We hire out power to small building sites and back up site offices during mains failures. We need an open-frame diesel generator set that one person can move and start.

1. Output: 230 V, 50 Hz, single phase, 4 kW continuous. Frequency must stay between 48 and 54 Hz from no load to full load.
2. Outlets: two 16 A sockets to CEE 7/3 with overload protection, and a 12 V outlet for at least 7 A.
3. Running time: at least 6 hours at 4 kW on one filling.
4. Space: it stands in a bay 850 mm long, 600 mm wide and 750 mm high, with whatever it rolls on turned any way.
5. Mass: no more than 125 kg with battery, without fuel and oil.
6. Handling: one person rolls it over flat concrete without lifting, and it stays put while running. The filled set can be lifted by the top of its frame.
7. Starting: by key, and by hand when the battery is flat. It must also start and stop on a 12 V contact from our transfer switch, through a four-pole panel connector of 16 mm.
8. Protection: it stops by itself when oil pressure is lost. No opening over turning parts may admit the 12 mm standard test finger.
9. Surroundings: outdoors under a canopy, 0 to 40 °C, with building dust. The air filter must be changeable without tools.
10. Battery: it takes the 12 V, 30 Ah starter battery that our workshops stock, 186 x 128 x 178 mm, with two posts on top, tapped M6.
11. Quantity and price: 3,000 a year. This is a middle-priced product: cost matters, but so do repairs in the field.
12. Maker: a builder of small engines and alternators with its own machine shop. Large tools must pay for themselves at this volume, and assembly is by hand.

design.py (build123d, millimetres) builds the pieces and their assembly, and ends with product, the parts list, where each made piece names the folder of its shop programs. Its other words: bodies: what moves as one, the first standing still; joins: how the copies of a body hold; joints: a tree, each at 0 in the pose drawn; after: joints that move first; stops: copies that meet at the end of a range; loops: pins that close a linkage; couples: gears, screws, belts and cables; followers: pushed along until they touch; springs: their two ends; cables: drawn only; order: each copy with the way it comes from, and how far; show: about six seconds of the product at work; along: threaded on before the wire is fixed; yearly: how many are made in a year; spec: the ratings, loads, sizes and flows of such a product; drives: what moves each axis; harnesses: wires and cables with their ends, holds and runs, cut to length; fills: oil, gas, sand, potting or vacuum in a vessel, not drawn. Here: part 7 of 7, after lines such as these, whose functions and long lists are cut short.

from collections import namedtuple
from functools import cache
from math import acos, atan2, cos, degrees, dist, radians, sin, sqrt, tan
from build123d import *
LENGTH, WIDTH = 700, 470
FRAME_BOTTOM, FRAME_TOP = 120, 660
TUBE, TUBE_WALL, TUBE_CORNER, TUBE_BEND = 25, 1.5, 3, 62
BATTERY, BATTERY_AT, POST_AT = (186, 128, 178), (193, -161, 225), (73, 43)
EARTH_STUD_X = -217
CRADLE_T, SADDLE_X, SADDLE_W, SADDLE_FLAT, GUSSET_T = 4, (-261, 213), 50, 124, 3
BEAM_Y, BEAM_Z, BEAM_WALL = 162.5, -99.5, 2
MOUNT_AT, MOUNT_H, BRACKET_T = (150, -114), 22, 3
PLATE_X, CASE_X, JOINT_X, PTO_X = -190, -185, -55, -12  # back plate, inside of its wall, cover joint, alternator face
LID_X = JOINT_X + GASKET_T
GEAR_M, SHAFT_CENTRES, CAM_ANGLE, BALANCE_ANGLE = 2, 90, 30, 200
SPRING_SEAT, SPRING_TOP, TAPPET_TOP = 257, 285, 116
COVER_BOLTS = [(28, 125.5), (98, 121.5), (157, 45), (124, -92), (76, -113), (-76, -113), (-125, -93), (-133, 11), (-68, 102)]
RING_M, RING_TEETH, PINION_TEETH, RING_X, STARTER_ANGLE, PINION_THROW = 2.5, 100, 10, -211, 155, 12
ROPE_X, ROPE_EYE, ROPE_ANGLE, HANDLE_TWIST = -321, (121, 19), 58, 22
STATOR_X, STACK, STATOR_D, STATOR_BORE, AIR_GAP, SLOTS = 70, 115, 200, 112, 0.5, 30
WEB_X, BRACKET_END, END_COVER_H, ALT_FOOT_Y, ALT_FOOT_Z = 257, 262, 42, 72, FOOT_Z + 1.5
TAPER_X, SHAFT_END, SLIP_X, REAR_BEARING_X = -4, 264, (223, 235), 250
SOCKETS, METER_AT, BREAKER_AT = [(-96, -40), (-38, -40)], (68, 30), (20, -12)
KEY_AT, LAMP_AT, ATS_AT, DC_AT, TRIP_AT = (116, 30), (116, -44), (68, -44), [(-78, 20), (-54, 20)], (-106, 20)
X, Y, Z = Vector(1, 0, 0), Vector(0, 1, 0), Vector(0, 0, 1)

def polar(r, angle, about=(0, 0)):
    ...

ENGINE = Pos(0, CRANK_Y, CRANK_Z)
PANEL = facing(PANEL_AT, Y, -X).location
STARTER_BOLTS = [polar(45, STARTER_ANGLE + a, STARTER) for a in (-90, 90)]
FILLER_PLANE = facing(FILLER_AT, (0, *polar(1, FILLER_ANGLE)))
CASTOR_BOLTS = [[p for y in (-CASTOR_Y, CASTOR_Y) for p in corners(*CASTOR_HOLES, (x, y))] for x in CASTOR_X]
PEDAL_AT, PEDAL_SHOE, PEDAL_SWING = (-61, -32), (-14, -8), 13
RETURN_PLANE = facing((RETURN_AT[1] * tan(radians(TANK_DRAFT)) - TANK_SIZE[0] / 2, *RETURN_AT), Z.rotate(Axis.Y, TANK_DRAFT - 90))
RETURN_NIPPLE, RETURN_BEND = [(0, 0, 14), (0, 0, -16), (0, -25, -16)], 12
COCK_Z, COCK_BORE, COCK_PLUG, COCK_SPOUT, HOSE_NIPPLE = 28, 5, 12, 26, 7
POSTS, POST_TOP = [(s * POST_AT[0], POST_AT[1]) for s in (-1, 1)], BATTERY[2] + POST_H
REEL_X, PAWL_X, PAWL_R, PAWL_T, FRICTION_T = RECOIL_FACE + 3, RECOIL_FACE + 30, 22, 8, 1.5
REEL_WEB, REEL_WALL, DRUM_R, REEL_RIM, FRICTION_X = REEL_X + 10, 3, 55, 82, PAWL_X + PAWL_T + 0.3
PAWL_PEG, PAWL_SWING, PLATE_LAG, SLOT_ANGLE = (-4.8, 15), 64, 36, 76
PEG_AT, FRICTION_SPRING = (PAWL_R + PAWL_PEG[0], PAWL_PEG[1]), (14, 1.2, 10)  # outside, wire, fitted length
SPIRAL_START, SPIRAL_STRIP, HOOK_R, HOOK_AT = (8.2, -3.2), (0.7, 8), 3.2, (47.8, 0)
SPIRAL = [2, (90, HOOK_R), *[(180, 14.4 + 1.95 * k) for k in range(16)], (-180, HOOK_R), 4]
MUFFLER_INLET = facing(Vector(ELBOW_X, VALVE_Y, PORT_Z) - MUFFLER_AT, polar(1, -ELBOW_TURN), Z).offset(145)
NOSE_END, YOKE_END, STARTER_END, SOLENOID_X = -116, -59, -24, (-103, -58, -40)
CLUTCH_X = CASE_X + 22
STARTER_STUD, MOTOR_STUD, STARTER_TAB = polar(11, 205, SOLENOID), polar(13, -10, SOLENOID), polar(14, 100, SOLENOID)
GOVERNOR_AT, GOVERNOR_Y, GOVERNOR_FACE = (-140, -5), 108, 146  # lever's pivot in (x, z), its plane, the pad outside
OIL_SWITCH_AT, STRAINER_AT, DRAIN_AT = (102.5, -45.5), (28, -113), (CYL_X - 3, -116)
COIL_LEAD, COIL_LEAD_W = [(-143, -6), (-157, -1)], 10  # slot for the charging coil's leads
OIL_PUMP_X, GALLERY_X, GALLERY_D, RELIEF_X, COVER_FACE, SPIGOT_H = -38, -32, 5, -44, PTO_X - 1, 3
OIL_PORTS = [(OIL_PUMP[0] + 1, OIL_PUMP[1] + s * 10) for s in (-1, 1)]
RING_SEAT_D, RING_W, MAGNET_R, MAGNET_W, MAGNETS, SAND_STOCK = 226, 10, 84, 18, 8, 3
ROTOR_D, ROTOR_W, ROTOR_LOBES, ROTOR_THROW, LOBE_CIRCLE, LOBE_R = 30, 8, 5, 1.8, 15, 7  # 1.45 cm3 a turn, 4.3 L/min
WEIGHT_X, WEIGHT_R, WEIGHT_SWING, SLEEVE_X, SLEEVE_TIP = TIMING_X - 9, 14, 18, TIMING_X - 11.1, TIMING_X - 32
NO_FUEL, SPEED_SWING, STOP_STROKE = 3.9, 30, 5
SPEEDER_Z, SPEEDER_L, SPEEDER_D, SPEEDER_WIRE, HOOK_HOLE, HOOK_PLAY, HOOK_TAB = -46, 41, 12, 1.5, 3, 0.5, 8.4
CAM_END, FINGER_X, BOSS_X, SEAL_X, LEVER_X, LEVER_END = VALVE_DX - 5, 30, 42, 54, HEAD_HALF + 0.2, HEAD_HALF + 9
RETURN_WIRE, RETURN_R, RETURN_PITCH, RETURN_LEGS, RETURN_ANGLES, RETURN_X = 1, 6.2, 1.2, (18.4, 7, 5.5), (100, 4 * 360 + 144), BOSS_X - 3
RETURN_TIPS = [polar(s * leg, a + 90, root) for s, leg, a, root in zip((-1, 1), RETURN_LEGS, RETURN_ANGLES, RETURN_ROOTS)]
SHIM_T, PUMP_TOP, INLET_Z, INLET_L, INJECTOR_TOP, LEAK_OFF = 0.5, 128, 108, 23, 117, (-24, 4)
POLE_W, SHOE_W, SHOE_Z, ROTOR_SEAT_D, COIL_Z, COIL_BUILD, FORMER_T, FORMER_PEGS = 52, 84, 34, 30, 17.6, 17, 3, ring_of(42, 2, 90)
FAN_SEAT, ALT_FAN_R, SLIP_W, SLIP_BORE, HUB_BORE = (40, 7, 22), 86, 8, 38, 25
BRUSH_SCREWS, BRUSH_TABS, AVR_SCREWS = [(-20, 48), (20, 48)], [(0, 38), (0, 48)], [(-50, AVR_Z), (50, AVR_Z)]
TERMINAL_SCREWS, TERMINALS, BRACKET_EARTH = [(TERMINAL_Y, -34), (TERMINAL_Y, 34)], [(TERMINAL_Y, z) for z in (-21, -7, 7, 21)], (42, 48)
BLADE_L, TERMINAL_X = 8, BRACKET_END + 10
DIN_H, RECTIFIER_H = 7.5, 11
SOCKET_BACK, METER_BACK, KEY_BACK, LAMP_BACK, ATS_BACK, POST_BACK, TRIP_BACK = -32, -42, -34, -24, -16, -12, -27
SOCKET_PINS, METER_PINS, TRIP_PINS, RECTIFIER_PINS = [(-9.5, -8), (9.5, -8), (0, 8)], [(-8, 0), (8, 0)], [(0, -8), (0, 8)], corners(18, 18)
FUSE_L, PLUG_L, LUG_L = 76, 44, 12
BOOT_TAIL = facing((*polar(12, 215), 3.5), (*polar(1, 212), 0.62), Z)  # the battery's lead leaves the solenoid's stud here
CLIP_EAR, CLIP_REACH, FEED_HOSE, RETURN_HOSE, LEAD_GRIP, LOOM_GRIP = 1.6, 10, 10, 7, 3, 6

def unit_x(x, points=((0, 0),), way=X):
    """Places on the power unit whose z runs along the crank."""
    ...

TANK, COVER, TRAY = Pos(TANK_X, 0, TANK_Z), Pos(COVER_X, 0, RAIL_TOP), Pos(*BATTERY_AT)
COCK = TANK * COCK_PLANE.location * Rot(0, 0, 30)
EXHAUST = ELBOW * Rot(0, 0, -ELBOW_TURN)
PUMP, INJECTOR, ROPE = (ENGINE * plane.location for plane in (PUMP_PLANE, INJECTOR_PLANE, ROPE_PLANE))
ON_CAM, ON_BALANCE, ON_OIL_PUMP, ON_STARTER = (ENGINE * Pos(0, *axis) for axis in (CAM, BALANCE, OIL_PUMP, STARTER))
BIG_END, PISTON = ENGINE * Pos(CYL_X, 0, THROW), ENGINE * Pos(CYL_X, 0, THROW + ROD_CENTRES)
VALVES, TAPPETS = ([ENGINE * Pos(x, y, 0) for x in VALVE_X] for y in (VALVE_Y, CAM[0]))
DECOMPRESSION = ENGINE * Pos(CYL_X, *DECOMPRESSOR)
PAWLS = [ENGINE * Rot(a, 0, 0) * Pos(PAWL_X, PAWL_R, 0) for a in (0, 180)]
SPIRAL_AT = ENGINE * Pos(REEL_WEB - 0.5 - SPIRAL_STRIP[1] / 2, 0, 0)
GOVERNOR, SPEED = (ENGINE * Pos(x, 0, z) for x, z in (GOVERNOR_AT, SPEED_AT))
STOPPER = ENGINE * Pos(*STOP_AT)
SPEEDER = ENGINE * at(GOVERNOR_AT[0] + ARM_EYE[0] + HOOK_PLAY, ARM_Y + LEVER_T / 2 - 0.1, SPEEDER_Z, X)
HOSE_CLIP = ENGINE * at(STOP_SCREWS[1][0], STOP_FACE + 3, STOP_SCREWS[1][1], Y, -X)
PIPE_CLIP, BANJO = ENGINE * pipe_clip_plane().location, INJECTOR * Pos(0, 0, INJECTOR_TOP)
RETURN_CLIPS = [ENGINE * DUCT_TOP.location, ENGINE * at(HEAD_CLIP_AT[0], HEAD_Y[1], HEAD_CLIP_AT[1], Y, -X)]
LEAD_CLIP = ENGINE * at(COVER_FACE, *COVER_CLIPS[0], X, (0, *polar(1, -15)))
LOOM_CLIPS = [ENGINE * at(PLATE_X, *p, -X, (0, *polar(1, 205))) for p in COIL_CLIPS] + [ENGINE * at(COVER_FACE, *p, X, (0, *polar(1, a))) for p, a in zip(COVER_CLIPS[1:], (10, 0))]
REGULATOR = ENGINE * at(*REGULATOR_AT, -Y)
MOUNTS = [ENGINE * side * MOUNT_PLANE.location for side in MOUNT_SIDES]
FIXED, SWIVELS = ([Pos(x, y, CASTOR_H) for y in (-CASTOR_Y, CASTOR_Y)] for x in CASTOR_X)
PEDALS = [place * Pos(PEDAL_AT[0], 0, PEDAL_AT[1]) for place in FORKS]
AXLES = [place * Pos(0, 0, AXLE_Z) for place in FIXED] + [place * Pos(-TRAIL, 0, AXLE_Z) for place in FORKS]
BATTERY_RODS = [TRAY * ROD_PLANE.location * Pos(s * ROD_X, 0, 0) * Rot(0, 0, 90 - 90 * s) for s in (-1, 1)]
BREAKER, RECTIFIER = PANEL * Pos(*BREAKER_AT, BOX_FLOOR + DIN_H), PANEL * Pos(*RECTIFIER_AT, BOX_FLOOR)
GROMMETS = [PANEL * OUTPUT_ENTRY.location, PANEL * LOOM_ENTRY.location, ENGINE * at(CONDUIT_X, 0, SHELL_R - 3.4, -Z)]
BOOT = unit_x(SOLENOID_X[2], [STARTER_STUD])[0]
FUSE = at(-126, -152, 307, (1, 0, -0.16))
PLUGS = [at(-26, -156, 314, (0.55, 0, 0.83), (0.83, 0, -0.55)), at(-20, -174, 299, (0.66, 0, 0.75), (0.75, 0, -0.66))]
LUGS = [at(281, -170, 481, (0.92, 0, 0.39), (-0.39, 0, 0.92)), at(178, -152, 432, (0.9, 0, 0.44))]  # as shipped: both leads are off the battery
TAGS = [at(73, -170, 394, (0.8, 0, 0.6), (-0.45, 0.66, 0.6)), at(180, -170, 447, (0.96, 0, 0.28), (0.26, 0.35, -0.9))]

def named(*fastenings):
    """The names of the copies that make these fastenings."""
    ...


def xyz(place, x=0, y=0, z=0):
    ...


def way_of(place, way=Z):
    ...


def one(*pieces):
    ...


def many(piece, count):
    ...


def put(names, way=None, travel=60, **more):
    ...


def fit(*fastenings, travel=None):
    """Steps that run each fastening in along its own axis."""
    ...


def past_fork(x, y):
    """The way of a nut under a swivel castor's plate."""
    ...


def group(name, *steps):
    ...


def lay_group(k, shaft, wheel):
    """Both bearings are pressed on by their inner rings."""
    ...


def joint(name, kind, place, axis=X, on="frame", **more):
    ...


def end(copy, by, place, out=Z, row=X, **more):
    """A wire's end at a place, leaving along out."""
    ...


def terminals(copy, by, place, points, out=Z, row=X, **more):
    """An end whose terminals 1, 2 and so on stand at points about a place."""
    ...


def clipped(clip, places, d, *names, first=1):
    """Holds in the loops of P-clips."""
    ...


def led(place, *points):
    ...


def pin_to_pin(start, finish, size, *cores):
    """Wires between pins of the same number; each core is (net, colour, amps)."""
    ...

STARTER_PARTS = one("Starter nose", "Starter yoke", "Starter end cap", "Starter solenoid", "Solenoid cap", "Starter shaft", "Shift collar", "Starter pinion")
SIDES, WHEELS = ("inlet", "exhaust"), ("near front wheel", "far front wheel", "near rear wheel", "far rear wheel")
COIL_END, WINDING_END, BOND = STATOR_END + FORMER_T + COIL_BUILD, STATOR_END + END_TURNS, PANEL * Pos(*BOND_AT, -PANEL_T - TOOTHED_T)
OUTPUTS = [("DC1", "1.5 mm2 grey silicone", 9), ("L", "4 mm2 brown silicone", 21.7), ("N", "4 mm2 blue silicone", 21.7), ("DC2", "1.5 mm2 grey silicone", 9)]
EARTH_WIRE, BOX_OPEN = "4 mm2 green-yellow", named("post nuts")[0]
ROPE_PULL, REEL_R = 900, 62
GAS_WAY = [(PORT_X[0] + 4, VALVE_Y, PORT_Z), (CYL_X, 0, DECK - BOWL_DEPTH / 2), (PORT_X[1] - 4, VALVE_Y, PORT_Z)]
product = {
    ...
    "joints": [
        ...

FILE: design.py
        joint("speed lever", "hinge", SPEED * Pos(0, GOVERNOR_FACE, 0), Y, range=[-SPEED_SWING, 0], holds_by=one("Speed knob", "Speed lever"), after={"flyweight 1": WEIGHT_SWING}),
        joint("stop", "slide", STOPPER * Pos(28, 0, 0), range=[0, STOP_STROKE], after={"flyweight 1": WEIGHT_SWING}),
        joint("decompressor", "hinge", DECOMPRESSION, range=[0, 90], after={"crank": 200}),
        joint("reel", "hinge", ENGINE * Pos(ROPE_X, 0, 0)),
        joint("friction plate", "hinge", ENGINE * Pos(FRICTION_X, 0, 0), -X, on="reel", range=[0, PLATE_LAG], holds_by=one("Friction spring", "Friction plate")),
        *[joint(f"pawl {k}", "hinge", place, -X, on="reel", range=[0, PAWL_SWING]) for k, place in enumerate(PAWLS, 1)],
        joint("rope", "slide", Pos(ROPE.position), Vector(-0.6, -0.1, 0.8).normalized(), range=[0, ROPE_PULL]),  # the handle is free on its rope
        joint("starter", "hinge", ON_STARTER * Pos(CASE_X, 0, 0)),
        joint("solenoid", "slide", ON_STARTER * Pos(CLUTCH_X, 0, 0), -X, range=[0, PINION_THROW]),
        joint("pinion", "slide", ON_STARTER * Pos(CASE_X, 0, 0), -X, on="starter", range=[0, PINION_THROW]),
        joint("fuel cock", "hinge", COCK * Pos(0, 0, COCK_Z), Y, range=[0, 90], holds_by=one("Fuel cock", "Cock lever")),
        joint("key", "hinge", PANEL * Pos(*KEY_AT), -Z, range=[0, 90], holds_by=one("Key switch", "Ignition key")),
        joint("breaker", "hinge", BREAKER * Pos(0, 0, 60), -X, range=[0, 60], holds_by=one("Breaker", "Breaker toggle")),
        *[joint(f"{side} swivel", "hinge", place, Z) for side, place in zip(("near", "far"), SWIVELS)],
        *[joint(f"{side} brake", "hinge", PEDALS[k - 1], -Y, on=f"{side} swivel", range=[0, PEDAL_SWING], holds_by=[f"Swivel fork-{k}", f"Brake pedal-{k}"]) for k, side in ((1, "near"), (2, "far"))],
        *[joint(wheel, "hinge", axle, Y, on=on) for wheel, axle, on in zip(WHEELS, AXLES, ("frame", "frame", "near swivel", "far swivel"))],
    ],
    "stops": [{"joint": "decompressor", "at": angle, "between": one("Decompression lever") + named("lever stop")} for angle in (0, 90)]
             + [{"joint": "governor lever", "at": 0, "between": one("Governor arm") + named("full-load screw")},
                {"joint": "speed lever", "at": -SPEED_SWING, "between": one("Speed lever", "Governor arm")}],
    "loops": [{"between": ["rod", "piston"], "at": xyz(PISTON), "axis": [1, 0, 0]}]
             + [{"between": ["friction plate", f"pawl {k}"], "type": "slot", "at": xyz(place, PAWL_T + 1, *PAWL_PEG), "axis": [1, 0, 0],
                 "along": way_of(place, (0, *polar(1, SLOT_ANGLE)))} for k, place in enumerate(PAWLS, 1)],
    "couples": [
        {"follows": "camshaft", "drive": "crank", "ratio": -0.5, "between": one("Cam gear", "Crank gear")},
        {"follows": "balancer", "drive": "crank", "ratio": -1, "between": one("Balance gear", "Balance drive gear")},
        {"follows": "oil pump", "drive": "camshaft", "ratio": -2, "between": one("Pump gear", "Cam gear")},
        {"follows": "outer rotor", "drive": "oil pump", "ratio": 1 - 1 / ROTOR_LOBES, "between": one("Outer rotor", "Inner rotor")},
        {"follows": "reel", "drive": "rope", "ratio": degrees(1 / REEL_R), "cable": True},
    ],
    "followers": [  # the valves' lash, set to 0.15 cold, is drawn as none
        *[{"joint": f"{side} tappet", "between": [f"Tappet-{k}", "Camshaft-1"], "toward": -1} for k, side in enumerate(SIDES, 1)],
        *[{"joint": f"{side} rocker", "between": [f"Lash screw-{k}", f"Pushrod-{k}"], "toward": -1} for k, side in enumerate(SIDES, 1)],
        *[{"joint": f"{side} valve", "between": [f"{side.title()} valve-1", f"Rocker-{k}"], "toward": -1} for k, side in enumerate(SIDES, 1)],
        {"joint": "plunger", "between": one("Pump roller", "Camshaft"), "toward": -1},
        {"joint": "governor sleeve", "between": one("Governor sleeve", "Flyweight"), "toward": -1},
        {"joint": "flyweight 2", "between": ["Flyweight-2", "Governor sleeve-1"], "toward": 1},
        {"joint": "governor lever", "between": one("Governor lever", "Governor sleeve"), "toward": -1},
        {"joint": "fuel dose", "between": one("Pump control", "Governor lever"), "toward": -1},
        {"joint": "pinion", "between": one("Starter pinion", "Shift collar"), "toward": -1},
    ],
    "springs": [{"copy": f"Valve spring-{k + 1}", "from": ["frame", xyz(VALVES[k], z=SPRING_SEAT)], "to": [f"{side} valve", xyz(VALVES[k], z=SPRING_TOP)]} for k, side in enumerate(SIDES)]
               + [{"copy": "Governor spring-1", "from": ["governor lever", xyz(SPEEDER)], "to": ["speed lever", xyz(SPEEDER, z=SPEEDER_L)]},
                  {"copy": "Recoil spring-1", "from": ["frame", xyz(SPIRAL_AT, 0, *SPIRAL_START)], "to": ["reel", xyz(SPIRAL_AT, 0, HOOK_AT[0] + HOOK_R, -SPIRAL[-1])]},
                  {"copy": "Friction spring-1", "from": ["frame", xyz(ENGINE, FRICTION_X - FRICTION_SPRING[2])], "to": ["friction plate", xyz(ENGINE, FRICTION_X)]},
                  {"copy": "Return spring-1", "from": ["frame", xyz(DECOMPRESSION, RETURN_X, *RETURN_TIPS[0])], "to": ["decompressor", xyz(DECOMPRESSION, FINGER_X, *RETURN_TIPS[1])]}],
    "drives": [
        {"joint": "crank", "by": one("Cylinder liner", "Piston"), "rated": 18, "peak": 22, "speed": 18000},  # the mean torque of the burning gas, 5.7 kW at 3000 rpm
        {"joint": "starter", "by": one("Starter nose", "Starter shaft"), "rated": 3, "peak": 8, "speed": 18000},
        {"joint": "solenoid", "by": one("Starter solenoid", "Shift collar"), "rated": 60, "peak": 120, "speed": 200},
        {"joint": "stop", "by": one("Stop solenoid", "Stop plunger"), "rated": 30, "peak": 45, "speed": 100},  # the governor spring asks 25 N at no fuel
    ],
    # Supplies
    #   230 V 50 Hz 21.7 A: stator winding > "Stator leads" > terminal block > "Output" > breaker > "Sockets" > two sockets and voltmeter; earth to the panel's bonding stud; the neutral floats
    #   field, 45 V 3 A: auxiliary winding > "Exciter leads" > AVR board > "Brush leads" > brushes > slip rings > field coils
    #   12 V 8.3 A: DC winding > "Stator leads" > terminal block > "Output" > rectifier > "DC outlet" > DC breaker > DC terminals
    #   12 V 150 A for seconds: battery > "Battery plus" > solenoid stud > starter motor > its flange bolt > "Battery minus"
    #   12 V, controls: solenoid stud > plug pair 1 > fuse > plug pair 1 > "Panel loom" > controller board > crankcase
    #   12 V 3 A: charging coil > "Engine loom" > regulator > fuse > solenoid stud > battery
    # 12 V loads and inputs, all led to the controller board
    #   starter solenoid and stop solenoid: "Panel loom"
    #   oil switch: "Oil switch lead" > plug pair 2 > "Panel loom"
    #   key switch, oil lamp and ATS socket: a lead each
    "harnesses": [
        {"name": "Battery plus",  # both battery leads give the charging current, and carry 150 A for seconds
         "ends": {"stud": end("Solenoid cap-1", "ring M8", BOOT, (*polar(1, 215), 0), Z), "lug": end("Battery lug-1", "lead", LUGS[0], -Z)},
         "runs": [{"via": ["stud", 0, xyz(BOOT * BOOT_TAIL.location, z=38), [10, -171, 372], *[xyz(tag, z=z) for tag, ends in zip(TAGS, ((-32, 56), (-40, 40))) for z in ends], "lug"],
                   "dressed": True, "cover": "red sleeve"}],
         "wires": [["B+", "stud.1", "lug.1", "16 mm2 red flex", 5]]},
        {"name": "Battery minus",
         "ends": {"case": end("Starter nose-1", "ring M8", ENGINE * Pos(CASE_X + 9, *polar(2, 60, STARTER_BOLTS[0])), (0, *polar(1, 60))), "lug": end("Battery lug-2", "lead", LUGS[1], -Z)},
         "runs": [{"via": ["case", 0, [-128, -76, 418], [-95, -77, 404], [-46, -74, 402], [-12, -85, 442], [30, -100, 448], [65, -104, 428], [96, -140, 411], [135, -152, 413], "lug"],
                   "dressed": True, "cover": "sleeve"}],
         "wires": [["GND", "case.1", "lug.1", "16 mm2 black flex", 5]]},
        {"name": "Earth strap",  # bonds the cradle to the frame, across a rubber mount
         "ends": {"cradle": end("Cradle stud-1", "ring M6", ENGINE * Pos(EARTH_STUD_X, -BEAM_Y, BEAM_Z + TUBE / 2), (-0.6, -0.8, 0), Z),
                  "frame": end("Rubber mount-2", "ring M8", MOUNTS[1] * Pos(0, 0, CRADLE_T + MOUNT_H + BRACKET_T), -X, Z)},
         "runs": [{"via": ["cradle", 80, [-226, -162, 180], "frame"], "cover": "sleeve"}], "wires": [["PE", "cradle.1", "frame.1", EARTH_WIRE]]},
        {"name": "Engine loom",
         "ends": {"coil": end("Charging coil-1", "lead", ENGINE * Pos(PLATE_X - 15, -36.5, 63), -Y, Z), "reg": end("Charge regulator-1", "lead", REGULATOR * Pos(-26, 23, 3), Y, fitted_in_place=True),
                  "fused": end("Fuse holder-1", "lead", FUSE, -Z, fitted_in_place=True), "feed": end("Fuse holder-1", "lead", FUSE * Pos(0, 0, FUSE_L)), "plug": end("Plug pair-1", "lead", PLUGS[0], -Z)},
         "holds": {"y": {"at": [-152, -140, 308], "along": [1, 0, 0]}, **clipped("Loom clip", LOOM_CLIPS, LOOM_GRIP, "inner", "outer")},
         "runs": [{"via": ["coil", 0, "inner", 0, "outer", 0, *led(ENGINE, (PLATE_X - 2.5, *COIL_LEAD[0]), (CASE_X + 4, *COIL_LEAD[1])), "y"], "cover": "white braid", "dressed": True},
                  ["y", 45, "reg"], ["y", 31, "fused"], {"via": ["y", 0, [-120, -138, 306], [-50, -140, 294], "plug"], "dressed": True}, ["feed", 35, "plug"]],
         "wires": pin_to_pin("coil", "reg", 1, ("AC1", "blue", 3), ("AC2", "blue", 3))
                  + [["+12V", "reg.3", "fused.1", "1.5 mm2 red", 3], ["+12V", "fused.1", "plug.1", "1.5 mm2 blue", 8], ["B+", "plug.2", "feed.1", "1.5 mm2 red", 8]]},
        {"name": "Oil switch lead",
         "ends": {"switch": end("Oil switch-1", "flag", unit_x(PTO_X + 24, [OIL_SWITCH_AT])[0], -Y), "plug": end("Plug pair-2", "lead", PLUGS[1], -Z)},
         "holds": clipped("Lead clip", [LEAD_CLIP], LEAD_GRIP, "clip"),
         "runs": [{"via": ["switch", 0, *led(ENGINE, (10, 76, -84), (4, 24, -102)), "clip", 0, [-4, -82, 246], [-10, -130, 282], [-26, -160, 284], "plug"], "cover": "sleeve", "dressed": True}],
         "wires": [["OIL", "switch.1", "plug.1", "0.75 mm2 black", 0.1]]},

        {"name": "Panel loom", "after": BOX_OPEN,
         "ends": {"a": end("Plug pair-1", "lead", PLUGS[0] * Pos(0, 0, PLUG_L)), "b": end("Plug pair-2", "lead", PLUGS[1] * Pos(0, 0, PLUG_L)),
                  "tab": end("Solenoid cap-1", "spade 6.3", unit_x(SOLENOID_X[2], [STARTER_TAB])[0]),
                  "stud": end("Solenoid cap-1", "ring M8", BOOT, (*polar(1, 140), 0), Z),
                  "stop": end("Stop solenoid-1", "lead", STOPPER * Pos(62, 0, 5), X, Y),
                  "earth": end(named("side cover")[2], "ring M8", ENGINE * Pos(LID_X + 9, *COVER_BOLTS[2]), (0, 0.3, 0.95)),
                  "ctl": {"board": "Controller board-1", "ref": "J1", "fitted_in_place": True}},
         "holds": {"y": {"at": [14, -138, 366], "along": [0, 1, 0]}, "far": {"at": [-32, 188, 376], "along": [0.5, 0, 0.87]}, "box": {"at": xyz(GROMMETS[1], z=-12), "along": [1, 0, 0]},
                   **clipped("Loom clip", LOOM_CLIPS[2:], LOOM_GRIP, "near clip", "far clip", first=3)},
         "runs": [["a", 31, "y"], ["b", 54, "y"], ["tab", 85, [0, -140, 405], "y"], ["stud", 90, [-15, -162, 395], "y"],
                  {"via": ["y", 0, [10, -60, 374], "near clip", 0, "far clip", 0, [-8, 132, 399], [-20, 154, 402], [-10, 172, 402], "box"], "cover": "sleeve", "dressed": True},
                  ["stop", 37, "far"], ["earth", 38, "far"], {"via": ["far", 0, [-18, 180, 399], "box"], "cover": "sleeve", "dressed": True},
                  ["box", 80, *led(PANEL, (132, -6, -38), (114, -10, -22)), "ctl"]],
         "wires": [["B+", "stud.1", "a.2", "1.5 mm2 red", 8], ["START", "ctl.1", "tab.1", "1 mm2 white", 8], ["+12V", "a.1", "ctl.2", "1 mm2 yellow", 8], ["GND", "ctl.3", "earth.1", "1 mm2 black", 0.2],
                   ["OIL", "b.1", "ctl.4", "0.75 mm2 green", 0.1], ["STOP", "ctl.5", "stop.1", "1 mm2 orange", 2], ["GND", "stop.2", "earth.1", "1 mm2 black", 2]]},
        {"name": "Key lead", "after": BOX_OPEN,
         "ends": {"ctl": {"board": "Controller board-1", "ref": "J2"}, "key": end("Key switch-1", "lead", PANEL * Pos(*KEY_AT, KEY_BACK), -Z)},
         "runs": [["ctl", 110, *led(PANEL, (90, -8, -24), (104, 8, -52)), "key"]],
         "wires": pin_to_pin("ctl", "key", 0.34, ("FUSED", "red", 0.1), ("ON", "brown", 0.1), ("CRANK", "white", 0.1))},
        {"name": "Lamp lead", "after": BOX_OPEN,
         "ends": {"ctl": {"board": "Controller board-1", "ref": "J3"}, "lamp": end("Oil lamp-1", "lead", PANEL * Pos(*LAMP_AT, LAMP_BACK), -Z)},
         "runs": [["ctl", 85, *led(PANEL, (117, -72, -14), (116, -54, -34)), "lamp"]],
         "wires": pin_to_pin("ctl", "lamp", 0.34, ("FUSED", "red", 0.1), ("LAMP", "green", 0.1))},
        {"name": "ATS lead", "after": BOX_OPEN,
         "ends": {"ctl": {"board": "Controller board-1", "ref": "J4"}, "ats": end("ATS socket-1", "solder", PANEL * Pos(*ATS_AT, ATS_BACK), -Z, pitch=3)},
         "runs": [["ctl", 90, *led(PANEL, (70, -72, -18), (68, -52, -40)), "ats"]],
         "wires": pin_to_pin("ctl", "ats", 0.34, ("FUSED", "red", 0.1), ("CALL", "white", 0.1), ("READY", "green", 0.1), ("GND", "black", 0.1))},
        *[{"name": f"Field lead {k}", "after": "@slip rings",
           "ends": {"coil": end(f"Field coil-{k}", "lead", ENGINE * Pos(COIL_END, 0, s * (COIL_Z + 1.5)), X, Y), "ring": end(f"Slip ring-{k}", "solder", ENGINE * Pos(x + 2, 0, s * (SLIP_BORE / 2 - 1)), -X, Y)},
           "runs": [["coil", x + 2 - COIL_END, "ring"]], "wires": pin_to_pin("coil", "ring", 0.5, (net, "white PTFE", 3))} for k, s, x, net in zip((1, 2), (1, -1), SLIP_X, ("BUS", "FIELD"))],
        {"name": "Pole link", "after": "@slip rings",
         "ends": {f"coil{k}": end(f"Field coil-{k}", "lead", ENGINE * Pos(COIL_END - 6, 20, s * COIL_Z), Z * -s) for k, s in ((1, 1), (2, -1))},
         "runs": [["coil1", 37, "coil2"]], "wires": pin_to_pin("coil1", "coil2", 0.5, ("POLES", "white PTFE", 3))},
        {"name": "Stator leads", "after": "@avr",
         "ends": {"stator": end("Stator winding-1", "lead", ENGINE * Pos(WINDING_END, 70, 0), X, Z, pitch=5), "block": terminals("Terminal block-1", "ring M5", unit_x(TERMINAL_X)[0], TERMINALS, -X, Z)},
         "runs": [["stator", 85, *led(ENGINE, (245, 42, 0), (BRACKET_END, 41, 0)), "block"]],
         "wires": [[net, f"stator.{k}", f"block.{k}", size, amps] for k, (net, size, amps) in enumerate(OUTPUTS, 1)]},
        {"name": "Exciter leads", "after": "@avr",
         "ends": {"stator": end("Stator winding-1", "lead", ENGINE * Pos(WINDING_END, -70, 0), X, Z), "avr": {"board": "AVR board-1", "ref": "J1"}},
         "runs": [["stator", 130, *led(ENGINE, (BRACKET_END, -60, -8), (296, -42, -28)), "avr"]],
         "wires": pin_to_pin("stator", "avr", 0.75, ("AUX1", "blue silicone", 4), ("AUX2", "blue silicone", 4), ("SENSE", "white silicone", 0.1), ("GND", "grey silicone", 0.1))},
        {"name": "Brush leads", "after": "@avr",
         "ends": {"avr": {"board": "AVR board-1", "ref": "J2"}, "brush": terminals("Brush holder-1", "spade 6.3", unit_x(BRACKET_END + 3)[0], BRUSH_TABS, Z, Y)},
         "runs": [{"via": ["avr", 0, *led(ENGINE, (296, -16, -28), (292, -24, 10), (290, -14, 36)), "brush"], "dressed": True}],
         "wires": pin_to_pin("avr", "brush", 0.75, ("BUS", "red", 3), ("FIELD", "white", 3))},
        {"name": "Output", "after": BOX_OPEN,
         "ends": {"block": terminals("Terminal block-1", "ring M5", unit_x(TERMINAL_X)[0], TERMINALS, X, Z, after="@panel"),
                  "case": end("Rear bracket-1", "ring M5", unit_x(BRACKET_END, [BRACKET_EARTH])[0], (-0.5, 0.85, 0), Z, after="@panel"),
                  "breaker": end("Breaker-1", "ferrule", BREAKER * Pos(0, 41, 20), Y, pitch=18), "earth": end("Bonding stud-1", "ring M6", BOND, Y, -Z),
                  "bridge": terminals("Rectifier-1", "spade 6.3", RECTIFIER * Pos(0, 0, RECTIFIER_H), RECTIFIER_PINS[::2])},
         "holds": {"cover": {"at": xyz(GROMMETS[2], z=8), "along": [0, 0, 1]}, "cover cuff": {"by": "Grommet-2", "at": xyz(GROMMETS[2], z=-6), "along": [0, 0, 1]},
                   "box": {"at": xyz(GROMMETS[0], z=8), "along": [0, 1, 0]}, "box cuff": {"by": "Grommet-1", "at": xyz(GROMMETS[0], z=-6), "along": [0, 1, 0]}},
         "runs": [{"via": ["block", 0, *led(ENGINE, (293, 92, 20), (297, 56, 32), (288, 18, 54)), "cover"], "cover": "sleeve", "dressed": True}, ["case", 57, "cover"],
                  ["cover", 14, "cover cuff"], ["box cuff", 14, "box"],
                  {"via": ["cover cuff", 0, [283, 25, 419], [271, -3, 450], [254, -35, 450], [224, -46, 450], [200, -42, 450],
                      [181, -24, 451], [174, 1, 452], [174, 70, 452], "box cuff"], "cover": "conduit 13", "dressed": True},
                  {"via": ["box", 58, xyz(PANEL, -4, 54, -40), "breaker"], "cover": "sleeve"}, ["box", 125, "earth"], ["box", 75, "bridge"]],
         "wires": [[net, f"block.{k}", pin, size, amps] for k, ((net, size, amps), pin) in enumerate(zip(OUTPUTS, ("bridge.1", "breaker.1", "breaker.2", "bridge.2")), 1)] + [["PE", "case.1", "earth.1", EARTH_WIRE]]},
        {"name": "Sockets", "after": BOX_OPEN,
         "ends": {"breaker": end("Breaker-1", "ferrule", BREAKER * Pos(0, -41, 20), -Y, pitch=18), "earth": end("Bonding stud-1", "ring M6", BOND, (-0.9, -0.45, 0), -Z),
                  "meter": terminals("Voltmeter-1", "flag", PANEL * Pos(*METER_AT, METER_BACK - 5), METER_PINS, -Y),
                  **{f"socket{k}": terminals(f"Socket-{k}", "ferrule", PANEL * Pos(*p, SOCKET_BACK), SOCKET_PINS, -Z) for k, p in enumerate(SOCKETS, 1)}},
         "runs": [["breaker", 115, *led(PANEL, (2, -76, -46), (-26, -58, -56)), "socket2"], ["socket2", 80, "socket1"], ["socket1", 120, *led(PANEL, (-80, -18, -54), (-62, -6, -20)), "earth"],
                  {"via": ["breaker", 0, *led(PANEL, (36, -72, -36), (46, -50, -34), (46, -14, -40)), "meter"], "dressed": True}],
         "wires": pin_to_pin("breaker", "socket2", 4, ("L1", "brown", 21.7), ("N1", "blue", 21.7)) + pin_to_pin("socket2", "socket1", 4, ("L1", "brown", 21.7), ("N1", "blue", 21.7))
                  + pin_to_pin("breaker", "meter", 1.5, ("L1", "brown", 0.1), ("N1", "blue", 0.1)) + [["PE", "earth.1", "socket1.3", EARTH_WIRE], ["PE", "socket1.3", "socket2.3", EARTH_WIRE]]},
        {"name": "DC outlet", "after": BOX_OPEN,
         "ends": {"bridge": terminals("Rectifier-1", "spade 6.3", RECTIFIER * Pos(0, 0, RECTIFIER_H), RECTIFIER_PINS[1::2]),
             "trip": terminals("DC breaker-1", "spade 6.3", PANEL * Pos(*TRIP_AT, TRIP_BACK), TRIP_PINS, -Z, Y),
                  **{pole.lower(): end(f"{pole} terminal-1", "ring M4", PANEL * Pos(*p, POST_BACK), out, -Z) for pole, p, out in zip(("Plus", "Minus"), DC_AT, (-Y, Y))}},
         "runs": [["bridge", 95, "trip"], ["trip", 75, "plus"], ["bridge", 90, "minus"]],
         "wires": [["DC-", "bridge.1", "minus.1", "1.5 mm2 black", 8.3], ["DC", "bridge.2", "trip.2", "1.5 mm2 red", 8.3], ["DC+", "trip.1", "plus.1", "1.5 mm2 red", 8.3]]},
        {"name": "Fuel return",
         "ends": {"injector": end("Return banjo-1", "fitting", BANJO * Pos(LEAK_OFF[0], 0, LEAK_OFF[1]), -X, Y), "tank": end("Return nipple-1", "fitting", TANK * RETURN_PLANE.location * Pos(*RETURN_NIPPLE[0]))},
         "holds": clipped("Return clip", RETURN_CLIPS, RETURN_HOSE, "duct", "head"),
         "runs": [["injector", 140, xyz(ENGINE, -208, -32, 298), "duct", 125, xyz(ENGINE, -205, 86, 278), "head", 165, xyz(ENGINE, -75, 122, 302), "tank"]],
         "cables": [{"kind": "black NBR hose 7x4", "d": RETURN_HOSE, "from": "injector", "to": "tank"}]},
        {"name": "Fuel feed",
         "ends": {"cock": end("Fuel cock-1", "fitting", COCK * Pos(-COCK_SPOUT, 0, COCK_Z), -X, Y), "pump": end("Injection pump-1", "fitting", PUMP * Pos(30, 0, 97), X, Y)},
         "holds": clipped("Hose clip", [HOSE_CLIP], FEED_HOSE, "clip"),
         "runs": [["cock", 148, "clip", 48, "pump"]], "cables": [{"kind": "black NBR hose 10x6", "d": FEED_HOSE, "from": "cock", "to": "pump"}]},
    ],
    "fills": [{"in": "AVR case-1", "of": "potting", "litres": 0.02}],
    "cables": [{"d": 4.5, "finish": "white plastic", "through": [["reel", xyz(ENGINE, ROPE_X, *polar(REEL_R, -55))], ["frame", xyz(ROPE, z=-28), way_of(ROPE)],
        ["frame", xyz(ROPE, z=-2), way_of(ROPE)], ["rope", xyz(ROPE, z=30), way_of(ROPE)]]}],
    "order": [  # the bolts of big end, deck and reel, the gallery plugs and the pan screws in castings go in with thread locker
        # frame
        put("Frame hoop-1"), put("Frame hoop-2", -X), put(many("Top tube", 2), Z), put(one("Front channel", "Rear channel"), -Z),
        put(many("Rail tab", 2), X), put(many("Rail tab", 5)[2:], -X), put(many("Mount bracket", 4), Z), *fit("castor studs", "leg studs"),
        *[put([f"Fixed fork-{k}", f"Fixed wheel-{k}"], -Z) for k in (1, 2)],
        *[put([f"Swivel plate-{k}", f"Swivel fork-{k}", f"Swivel wheel-{k}", f"Brake pedal-{k}"], -Z) for k in (1, 2)],
        *[put(name, path=past_fork(*p)) for name, p in zip(named("swivel nuts"), CASTOR_BOLTS[1])],
        *fit("castor nuts"), *[put(name, path=[[0, 0, 30], [0, -y, 0]]) for name, (x, y) in zip(named("swivel bolts"), CASTOR_BOLTS[1])],
        group("power unit",
              # short engine; crankcase and side cover are warmed to 120 C, to fit and to take off, so that the outer rings slide in their seats
              put("Crankcase-1"), put("Cylinder liner-1", Z, 130), put("Crank seal-1", -X, 20),
              put(many("Tappet", 2), path=[[0, 0, -45], [120, 0, 0]]),
              put("Governor lever-1", X, 130), group("governor shaft", put("Governor shaft-1"), put("Shaft O-ring-1", Y, 25)), put("@governor shaft", Y), put("Governor arm-1", Y, 20),
              *[put(name, path=[[0, -12, 0], [120, 0, 0]]) for name in named("inner governor washer", "inner governor nut")], *fit("outer governor washer", "outer governor nut", "cover dowels", "deck dowels"),
              group("crankshaft", put("Crankshaft-1"), put(one("Main bearing inner", "Main bearing outer"), -X, 110), put("Gear key-1", Z, 10),
                    put("Balance drive gear-1", X, 130), put("Crank gear-1", X, 120), lay_group(2, "Balance shaft", "Balance gear"), put("@balance shaft", (0, *polar(1, BALANCE_ANGLE)))),
              put("@crankshaft", X, 220),
              group("piston", put("Piston-1"), put(many("Piston ring", 2) + one("Oil ring"), Z, 30), group("rod", put("Connecting rod-1"), put("Small end bush-1", X, 30), *fit("cap dowels")), put("@rod", -Z), put("Piston pin-1", X, 80),
                    put("Pin circlip-1", -X, 12), put("Pin circlip-2", X, 12), put("Big end shell-1", -Z, 30)),
              put("@piston", Z, 170),
              group("rod cap", put("Rod cap-1"), put("Big end shell-2", Z, 30)),
              put("@rod cap", path=[[0, 0, -104], [100, 0, 0]]), put(named("big end"), path=[[0, 0, -121], [120, 0, 0]]),
              lay_group(1, "Camshaft", "Cam gear"), put("@camshaft", X, 150, aside={"Tappet-1": [0, 0, 10], "Tappet-2": [0, 0, 10]}),
              group("side cover", put("Side cover-1"), put("Main bush-1", -X, 40), put("Crank seal-2", X, 20), *fit("gallery plugs"), put("Relief valve-1", -X),
                    group("pump shaft", put("Oil pump shaft-1"), put("Inner rotor-1", X, 20)), put("@pump shaft", -X), put("Outer rotor-1", -X), put("Oil pump body-1", -X), *fit("oil pump"), put("Pump gear-1", -X),
                    put("Weight carrier-1", -X), put(many("Flyweight", 2), -X), put(many("Weight pin", 2), Y, 40), put("Governor sleeve-1", -X)),
              put("Cover gasket-1", X, 110), put("@side cover", X, 150), *fit("side cover", "drain washer", "drain"),
              put(one("Oil strainer", "Oil switch"), X, 90), put("Cap O-ring-1", FILLER_PLANE.z_dir, 20), put("Oil cap-1", FILLER_PLANE.z_dir, 65),
              put(many("Loom clip", 2) + one("Lead grommet"), -X, 20), put(one("Lead clip") + many("Loom clip", 4)[2:], X, 20), *fit("wire clips"),
              # head and injection
              *fit("head studs", travel=30), put(one("Head gasket", "Tunnel seal"), Z, 100),
              group("head", put("Cylinder head-1"), put(many("Valve guide", 2), Z), put(one("Inlet seat", "Exhaust seat"), -Z, 20),
                    put(one("Inlet valve", "Exhaust valve"), -Z, 100), put(many("Stem seal", 2), Z), put(many("Valve spring", 2), Z), put(many("Spring retainer", 2), Z),
                    *[put([f"Valve collet-{k}", f"Valve collet-{k + 2}"], path=[[0, s * 2, 0], [0, 0, 30]], aside={name: [0, 0, -8] for name in many("Spring retainer", 2)}) for k, s in ((1, 1), (2, -1))]),
              put("@head", Z, 100), *fit("head nuts"), put(many("Pushrod", 2), Z, 180),
              group("rockers", put("Rocker pedestal-1"), put("Rocker shaft-1", X), put("Rocker-1", -X, 25), put("Rocker-2", X, 25),
                  put(named("rocker clips"), Z, 20), put(many("Lash screw", 2), Z, 25), *fit("lash nuts")),
              put("@rockers", Z), *fit("pedestal"),
              group("rocker cover", put("Rocker cover-1"), put("Breather-1", Y, 15), *fit("lever stop"), put("Return spring-1", -Z, 50),
                    group("decompressor", put("Decompression shaft-1"), put("Shaft O-ring-2", X, 25), put("Decompression lever-1", X, 20), *fit("lever pin")), put("@decompressor", X),
                    put(named("decompression clip"), -Z, 50), put(named("spring finger"), path=[[0, 18, 0], [0, 0, -50]])),
              put("Rocker gasket-1", Z), put("@rocker cover", Z), put("Pipe stay-1", Z), *fit("rocker cover"),
              put("Pump shim-1", way_of(PUMP), 20), put(one("Injection pump", "Pump plunger", "Pump roller", "Pump control"), way_of(PUMP), 70), *fit("injection pump"),
              group("control plate", put("Control plate-1"), *fit("knob nut")), put("@control plate", Y, 30), put(named("full-load back nut"), Y, 30), *fit("control plate", "full-load nut", "full-load screw"),
              put("Governor spring-1", path=[[6, 0, 0], [0, 40, 0]]), put("Speed lever-1", path=[[6, 0, 0], [0, 40, 0]]), put("Pivot bush-1", Y, 20), *fit("speed lever"), put("Speed knob-1", Y, 20),
              group("stop solenoid", put(one("Stop solenoid", "Stop plunger")), put("Stop link-1", -X, 15)), put("@stop solenoid", Y), put("Hose clip-1", Y, 40), *fit("stop solenoid"),
              put(many("Clevis pin", 2), Y, 12), put(named("clevis clips"), path=[[0, 0, 12], [0, 40, 0]]),
              put("Injector washer-1", way_of(INJECTOR), 100), put("Injector-1", way_of(INJECTOR), 100), *fit("injector"), put("Return banjo-1", way_of(INJECTOR), 10),
              # flywheel end
              put("Charging coil-1", -X), *fit("charging coil"), put("Shaft key-1", Z, 10),
              group("flywheel", put("Flywheel-1"), put("Ring gear-1", X, 20), put(many("Flywheel magnet", MAGNETS), X, 20)), put("@flywheel", -X, 70), *fit("flywheel washer", "flywheel nut", travel=30),
              put("Cooling fan-1", -X), put("Starter cup-1", -X), *fit("starter cup"),
              put(STARTER_PARTS, path=[[32, 0, 0], [0, -100, 40]]),
              *[put(name, path=[[21, 0, 0], way]) for name, way in zip(named("starter"), ([0, -30, 100], [0, -100, 0]))], *fit("starter stud"),
              group("shroud", put("Fan shroud-1"), *fit("shroud nuts"), put("Shroud seal-1", X, 20)), put("@shroud", -X, 140), *fit("shroud"),
              put("Charge regulator-1", -Y), *fit("regulator"), put("Cylinder baffle-1", path=[[0, -5, 0], [0, 0, 40], [0, -100, 0]]), *fit("baffle"),
              put("Cylinder cowl-1", Y, 70), *fit("cowl"), put("Return clip-2", Y, 20), *fit("head clip"),
              # alternator
              put("Adapter-1", X), *fit("adapter"),
              group("rotor", put("Rotor shaft-1"), put("Coil former-1", X, 220), put("Rotor core-1", X, 200), put(many("Pole magnet", 4), X, 120), put("Coil former-2", X, 90), put("Pole liner-1", Y), put("Pole liner-2", -Y),
                    put(many("Field coil", 2), in_place="wound"), put("Alternator fan-1", -X, 40),
                    group("slip rings", put("Slip ring hub-1"), put("Slip ring-1", X, 30), put("Slip ring-2", X, 30)), put("@slip rings", X), put(one("Rotor bearing inner", "Rotor bearing outer"), X, 20)),
              put("@rotor", X, 90), *fit("rotor"),
              group("stator", put("Stator core-1"), put(many("Slot liner", SLOTS), X, 130), put(many("Slot wedge", SLOTS), X, 130),
                  put("Stator winding-1", in_place="wound"), put("Stator wrap-1", X, 150)), put("@stator", X, 250),
              put("Rear bracket-1", X, 100), *fit("stator"),
              put("Brush holder-1", path=[[0, 0, 10], [60, 0, 0]]), put("Terminal block-1", X), group("avr", put("AVR case-1"), put("AVR board-1", X)), put("@avr", X), *fit("brush gear"),
              *fit("terminal nuts", "alternator earth washer", "alternator earth"),
              # cradle
              group("cradle", put("Engine bed-1"), put("Cradle beam-1", Y), put("Cradle beam-2", -Y), put(many("Cradle gusset", 2), -X), put(many("Cradle gusset", 4)[2:], X),
                    put("Front saddle-1", -X), put("Rear saddle-1", X), put("Cradle stud-1", Z), *fit("cradle earth nut", travel=20),
                    *[put(f"Rubber mount-{k + 1}", way_of(place), 20) for k, place in enumerate(MOUNTS)], *fit("upper mount nuts")),
              put("@cradle", -Z, 80), *fit("engine feet"), put(many("Foot shim", 2), X, 50),
              *[put(named("foot nuts")[k::2], path=[[0, s * 24, 3], [30, 0, 0]]) for k, s in ((0, -1), (1, 1))], *fit("foot bolts")),
        put("@power unit", path=[[0, 0, 18], [-720, 0, 0]]),
        *[put(name, path=[[8.2 * v for v in way_of(place)], [-18, 0, 0], [0, -4 * way_of(place)[1], 0], [-42, 0, 0], [0, 0, -60]]) for name, place in zip(named("lower mount nuts"), MOUNTS)],
        group("injection pipe", put(named("unions")[0]), put("Injection pipe-1", way_of(PUMP), 20), put(one("Pipe clip") + named("unions")[1:], along="Injection pipe-1")),
        put("@injection pipe", path=[[9.3 * v for v in way_of(PUMP)], [0, 0, 14], [0, 300, 0]]), put(named("pipe clip nut"), Y), *fit("pipe clip"),
        # recoil starter, exhaust and air cleaner
        group("recoil", put("Recoil housing-1"), put("Post plate-1", X), put("Reel post-1", X), put("Rope guide-1", way_of(ROPE), 30),
              group("reel", put("Recoil reel-1"), put("Recoil spring-1", -X, 20)), put("@reel", X), put(many("Recoil pawl", 2) + one("Friction spring"), X),
              put("Friction plate-1", X), *fit("reel"), put("Recoil handle-1", way_of(ROPE))),
        put("@recoil", -X), *fit("recoil"),
        group("muffler", put("Muffler back-1"), put(many("Muffler baffle", 2), -Y), put("Exhaust pipe-1", -MUFFLER_INLET.z_dir), put("Exhaust stub-1", -X), put("Exhaust flange-1", -X, 10), put("Muffler stay-1", Y, 20),
              put(many("Shield stay", 2), way_of(EXHAUST, Y)), put("Heat shield-1", way_of(EXHAUST, Y)),
              group("muffler front", put("Muffler front-1"), put("Tail pipe-1", -Y), put("Tail collar-1", -Y)), put("@muffler front", -Y)),
        put("Exhaust gasket-1", X, 20), put("@muffler", path=[[0.5, 0, 0], [0, -2, 0], [0, 0, 16], [0, -300, 0]]), *fit("exhaust", "muffler stay"),
        put("Intake gasket-1", -X), put("Intake pipe-1", -X), put("Intake gasket-2", -X),
        group("cleaner base", put("Cleaner base-1"), put("Cleaner stud-1", -X), put("Head duct-1", X), put("Return clip-1", Z, 20), *fit("duct clip", "duct clip nut")),
        put("@cleaner base", -X, 300), *fit("intake", "duct"), put(one("Filter element") + many("Element rim", 2), -X, 120),
        group("cleaner lid", put("Cleaner lid-1"), put(many("Snorkel", 2), -X)), put("@cleaner lid", -X), *fit("cleaner seal", "cleaner washer", "wing nut", travel=20),
        # rails, panel, tank and top cover
        group("panel rail", put("Panel rail-1"), *fit("panel rail nuts")), put("@panel rail", Y), put(named("rails")[1::2], Y, 15),
        group("top cover", put("Top cover-1"), put("Cover plug-1", Z, 10)), put("@top cover", path=[[0, 0, 7], [0, 18, 0], [310, 0, 0], [0, -500, 0]]), put("Tank pad-2", Z, 10),
        group("tank", put("Tank bottom-1"), put("Tank outlet-1", way_of(COCK), 20),
              group("tank top", put("Tank top-1"), put("Filler neck-1", Z), put("Return nipple-1", path=[[16 * v for v in way_of(RETURN_PLANE.location, -Z)], [0, 0, -60]])), put("@tank top", Z),
              put("Gauge seal-1", Z, 12), put("Fuel gauge-1", Z, 110), put("Cock washer-1", way_of(COCK), 20), put(one("Fuel cock", "Cock lever"), way_of(COCK), 20)),
        put("@tank", path=[[-3, 0, 0], [0, -500, 0]]), put("Fuel strainer-1", Z, 70), put("Cap gasket-1", Z), put("Fuel cap-1", Z),
        group("side rail", put("Side rail-1"), *fit("side rail nuts"), put("Tank pad-1", Z, 10)), put("@side rail", -Y), put(named("rails")[::2], -Y, 15), *fit("deck washers", "deck"),
        group("panel", put("Control panel-1"), put("Earth stud-1", -Y, 25), put("Bonding stud-1", Y, 25), *fit("panel earth washers", "panel earth nuts", travel=20), put("DC breaker-1", -Y, 20),
              put(many("Socket", 2) + one("Plus terminal", "Minus terminal", "Voltmeter", "Oil lamp", "ATS socket"), Y), put(one("Key switch", "Ignition key"), Y),
              *fit("sockets"), *fit("key nut", "ats nut", "lamp nuts", "trip nut", "post nuts", travel=40),
              group("control box", put("Control box-1"), put(named("standoffs"), -Y, 12), put("Grommet-1", -Y, 12), put("Loom grommet-1", -X, 12), put("Rectifier-1", Y, 70), *fit("rectifier"),
                    group("breaker", put("DIN rail-1"), put(one("Breaker", "Breaker toggle"), X)), put("@breaker", Y, 70), *fit("din rail", travel=70),
                    put("Controller board-1", Y, 70), *fit("controller")),
              put("@control box", -Y), *fit("control box")),
        put("@panel", path=[[-25, 0, 0], [0, 0, -1], [0, 120, 0]]), *fit("panel"),
        group("end cover", put("End cover-1"), put("Grommet-2", Z, 12)), put("@end cover", X), *fit("end cover"),
        # battery; the rods' nuts are only run up snug, about 400 N each, with thread locker
        group("battery stand", put("Battery leg-1"), put("Battery tray-1", Z)), put("@battery stand", path=[[0, 0, 17], [0, -200, 0]]), *fit("leg nuts"),
        put("Battery rod-1", X, 20), put("Battery rod-2", -X, 20), put("Battery-1", path=[[0, 0, 12], [0, -200, 0]]), *fit("post bolts"), put(one("Minus cap", "Plus cap"), Z, 24),
        put("Battery bar-1", way_of(BATTERY_RODS[0]), 30), *fit("battery nuts", travel=20),
        put("Terminal boot-1", X, 20), put(one("Fuse holder") + many("Plug pair", 2) + many("Battery lug", 2), -Y, 100), put(many("Lead tag", 2), path=[[-20, 0, 20], [0, -100, 0]]),
    ],
    "show": [
        {"move": {"rope": REEL_R * radians(90), "friction plate": PLATE_LAG}, "seconds": 0.3, "steady": True},
        {"move": {"rope": REEL_R * radians(450), "crank": 360}, "seconds": 0.7, "steady": True},
        {"move": {"rope": REEL_R * radians(450 - PLATE_LAG), "friction plate": 0}, "seconds": 0.1, "steady": True},
        {"move": {"rope": 0}, "seconds": 0.5},
        {"move": {"key": 90, "solenoid": PINION_THROW}, "seconds": 0.4},
        {"move": {"crank": 540, "starter": -180 * RING_TEETH / PINION_TEETH}, "seconds": 1, "steady": True},
        {"move": {"key": 45, "solenoid": 0}, "seconds": 0.3},
        {"move": {"crank": 2160, "flyweight 1": WEIGHT_SWING / 2, "breaker": 60}, "seconds": 2.5, "steady": True},
        {"move": {"crank": 2340, "flyweight 1": WEIGHT_SWING, "stop": STOP_STROKE, "key": 0, "breaker": 0}, "seconds": 0.6},
    ],
    "spec": {
        "size": [LENGTH, WIDTH, FRAME_TOP],
        "grams": 100000,
        "volts": 230, "amps": 21.7, "hz": 50, "watts": 4600, "ka": 0.1, "watts_lost": 900, "cooling": "forced air", "ip": "IP23",  # amps at the 5 kW peak
        "hot": {"Exhaust stub-1": 450, "Exhaust pipe-1": 400, "Muffler back-1": 250, "Muffler front-1": 250},  # skins at full load
        "loads": [{"joint": "crank", "newton_metres": 22}, {"in": "Cylinder liner-1", "bar": 70}, {"in": "Injection pipe-1", "bar": 300},
                  *[{"on": tube, "newtons": 600, "way": [0, 0, 1]} for tube in many("Top tube", 2)]],  # the filled set is lifted by both tubes
        "flows": [{"of": "diesel", "bar": 0, "in": xyz(COCK, z=-10), "out": xyz(COCK, 2 - COCK_SPOUT, 0, COCK_Z), "open": {"fuel cock": 0}, "shut": {"fuel cock": 90}, "bore": 4},
                  {"of": "oil", "bar": 0, "in": xyz(ENGINE, GALLERY_X - 55, *STRAINER_AT), "out": xyz(ENGINE, OIL_PUMP_X + 2, *OIL_PORTS[0]), "bore": 3},
                  {"of": "oil", "bar": 4, "in": xyz(ENGINE, OIL_PUMP_X + 2, *OIL_PORTS[1]), "out": xyz(BIG_END, y=17), "bore": 0.8},
                  *[{"of": gas, "bar": 0, "in": xyz(ENGINE, *ends[0]), "out": xyz(ENGINE, *ends[1]), "open": {"crank": angle}, "shut": {"crank": 0}, "bore": 4}
                    for gas, angle, ends in (("air", 470, GAS_WAY[:2]), ("exhaust gas", 250, GAS_WAY[1:]))]],
        "mates": [["Battery-1", "battery post -", xyz(TRAY, *POSTS[0], BATTERY[2]), [0, 0, 1]], ["Battery-1", "battery post +", xyz(TRAY, *POSTS[1], BATTERY[2]), [0, 0, 1]],
                  ["DIN rail-1", "DIN rail"], ["Breaker-1", "DIN foot"], ["Voltmeter-1", "meter 48"], ["Control panel-1", "cutout 48", xyz(PANEL, *METER_AT), [0, 1, 0]],
                  ["Key switch-1", "22 mm device"], ["Control panel-1", "22 mm hole", xyz(PANEL, *KEY_AT), [0, 1, 0]], ["Battery lug-1", "lug M6"], ["Earth stud-1", "stud M6"]],
    },
}
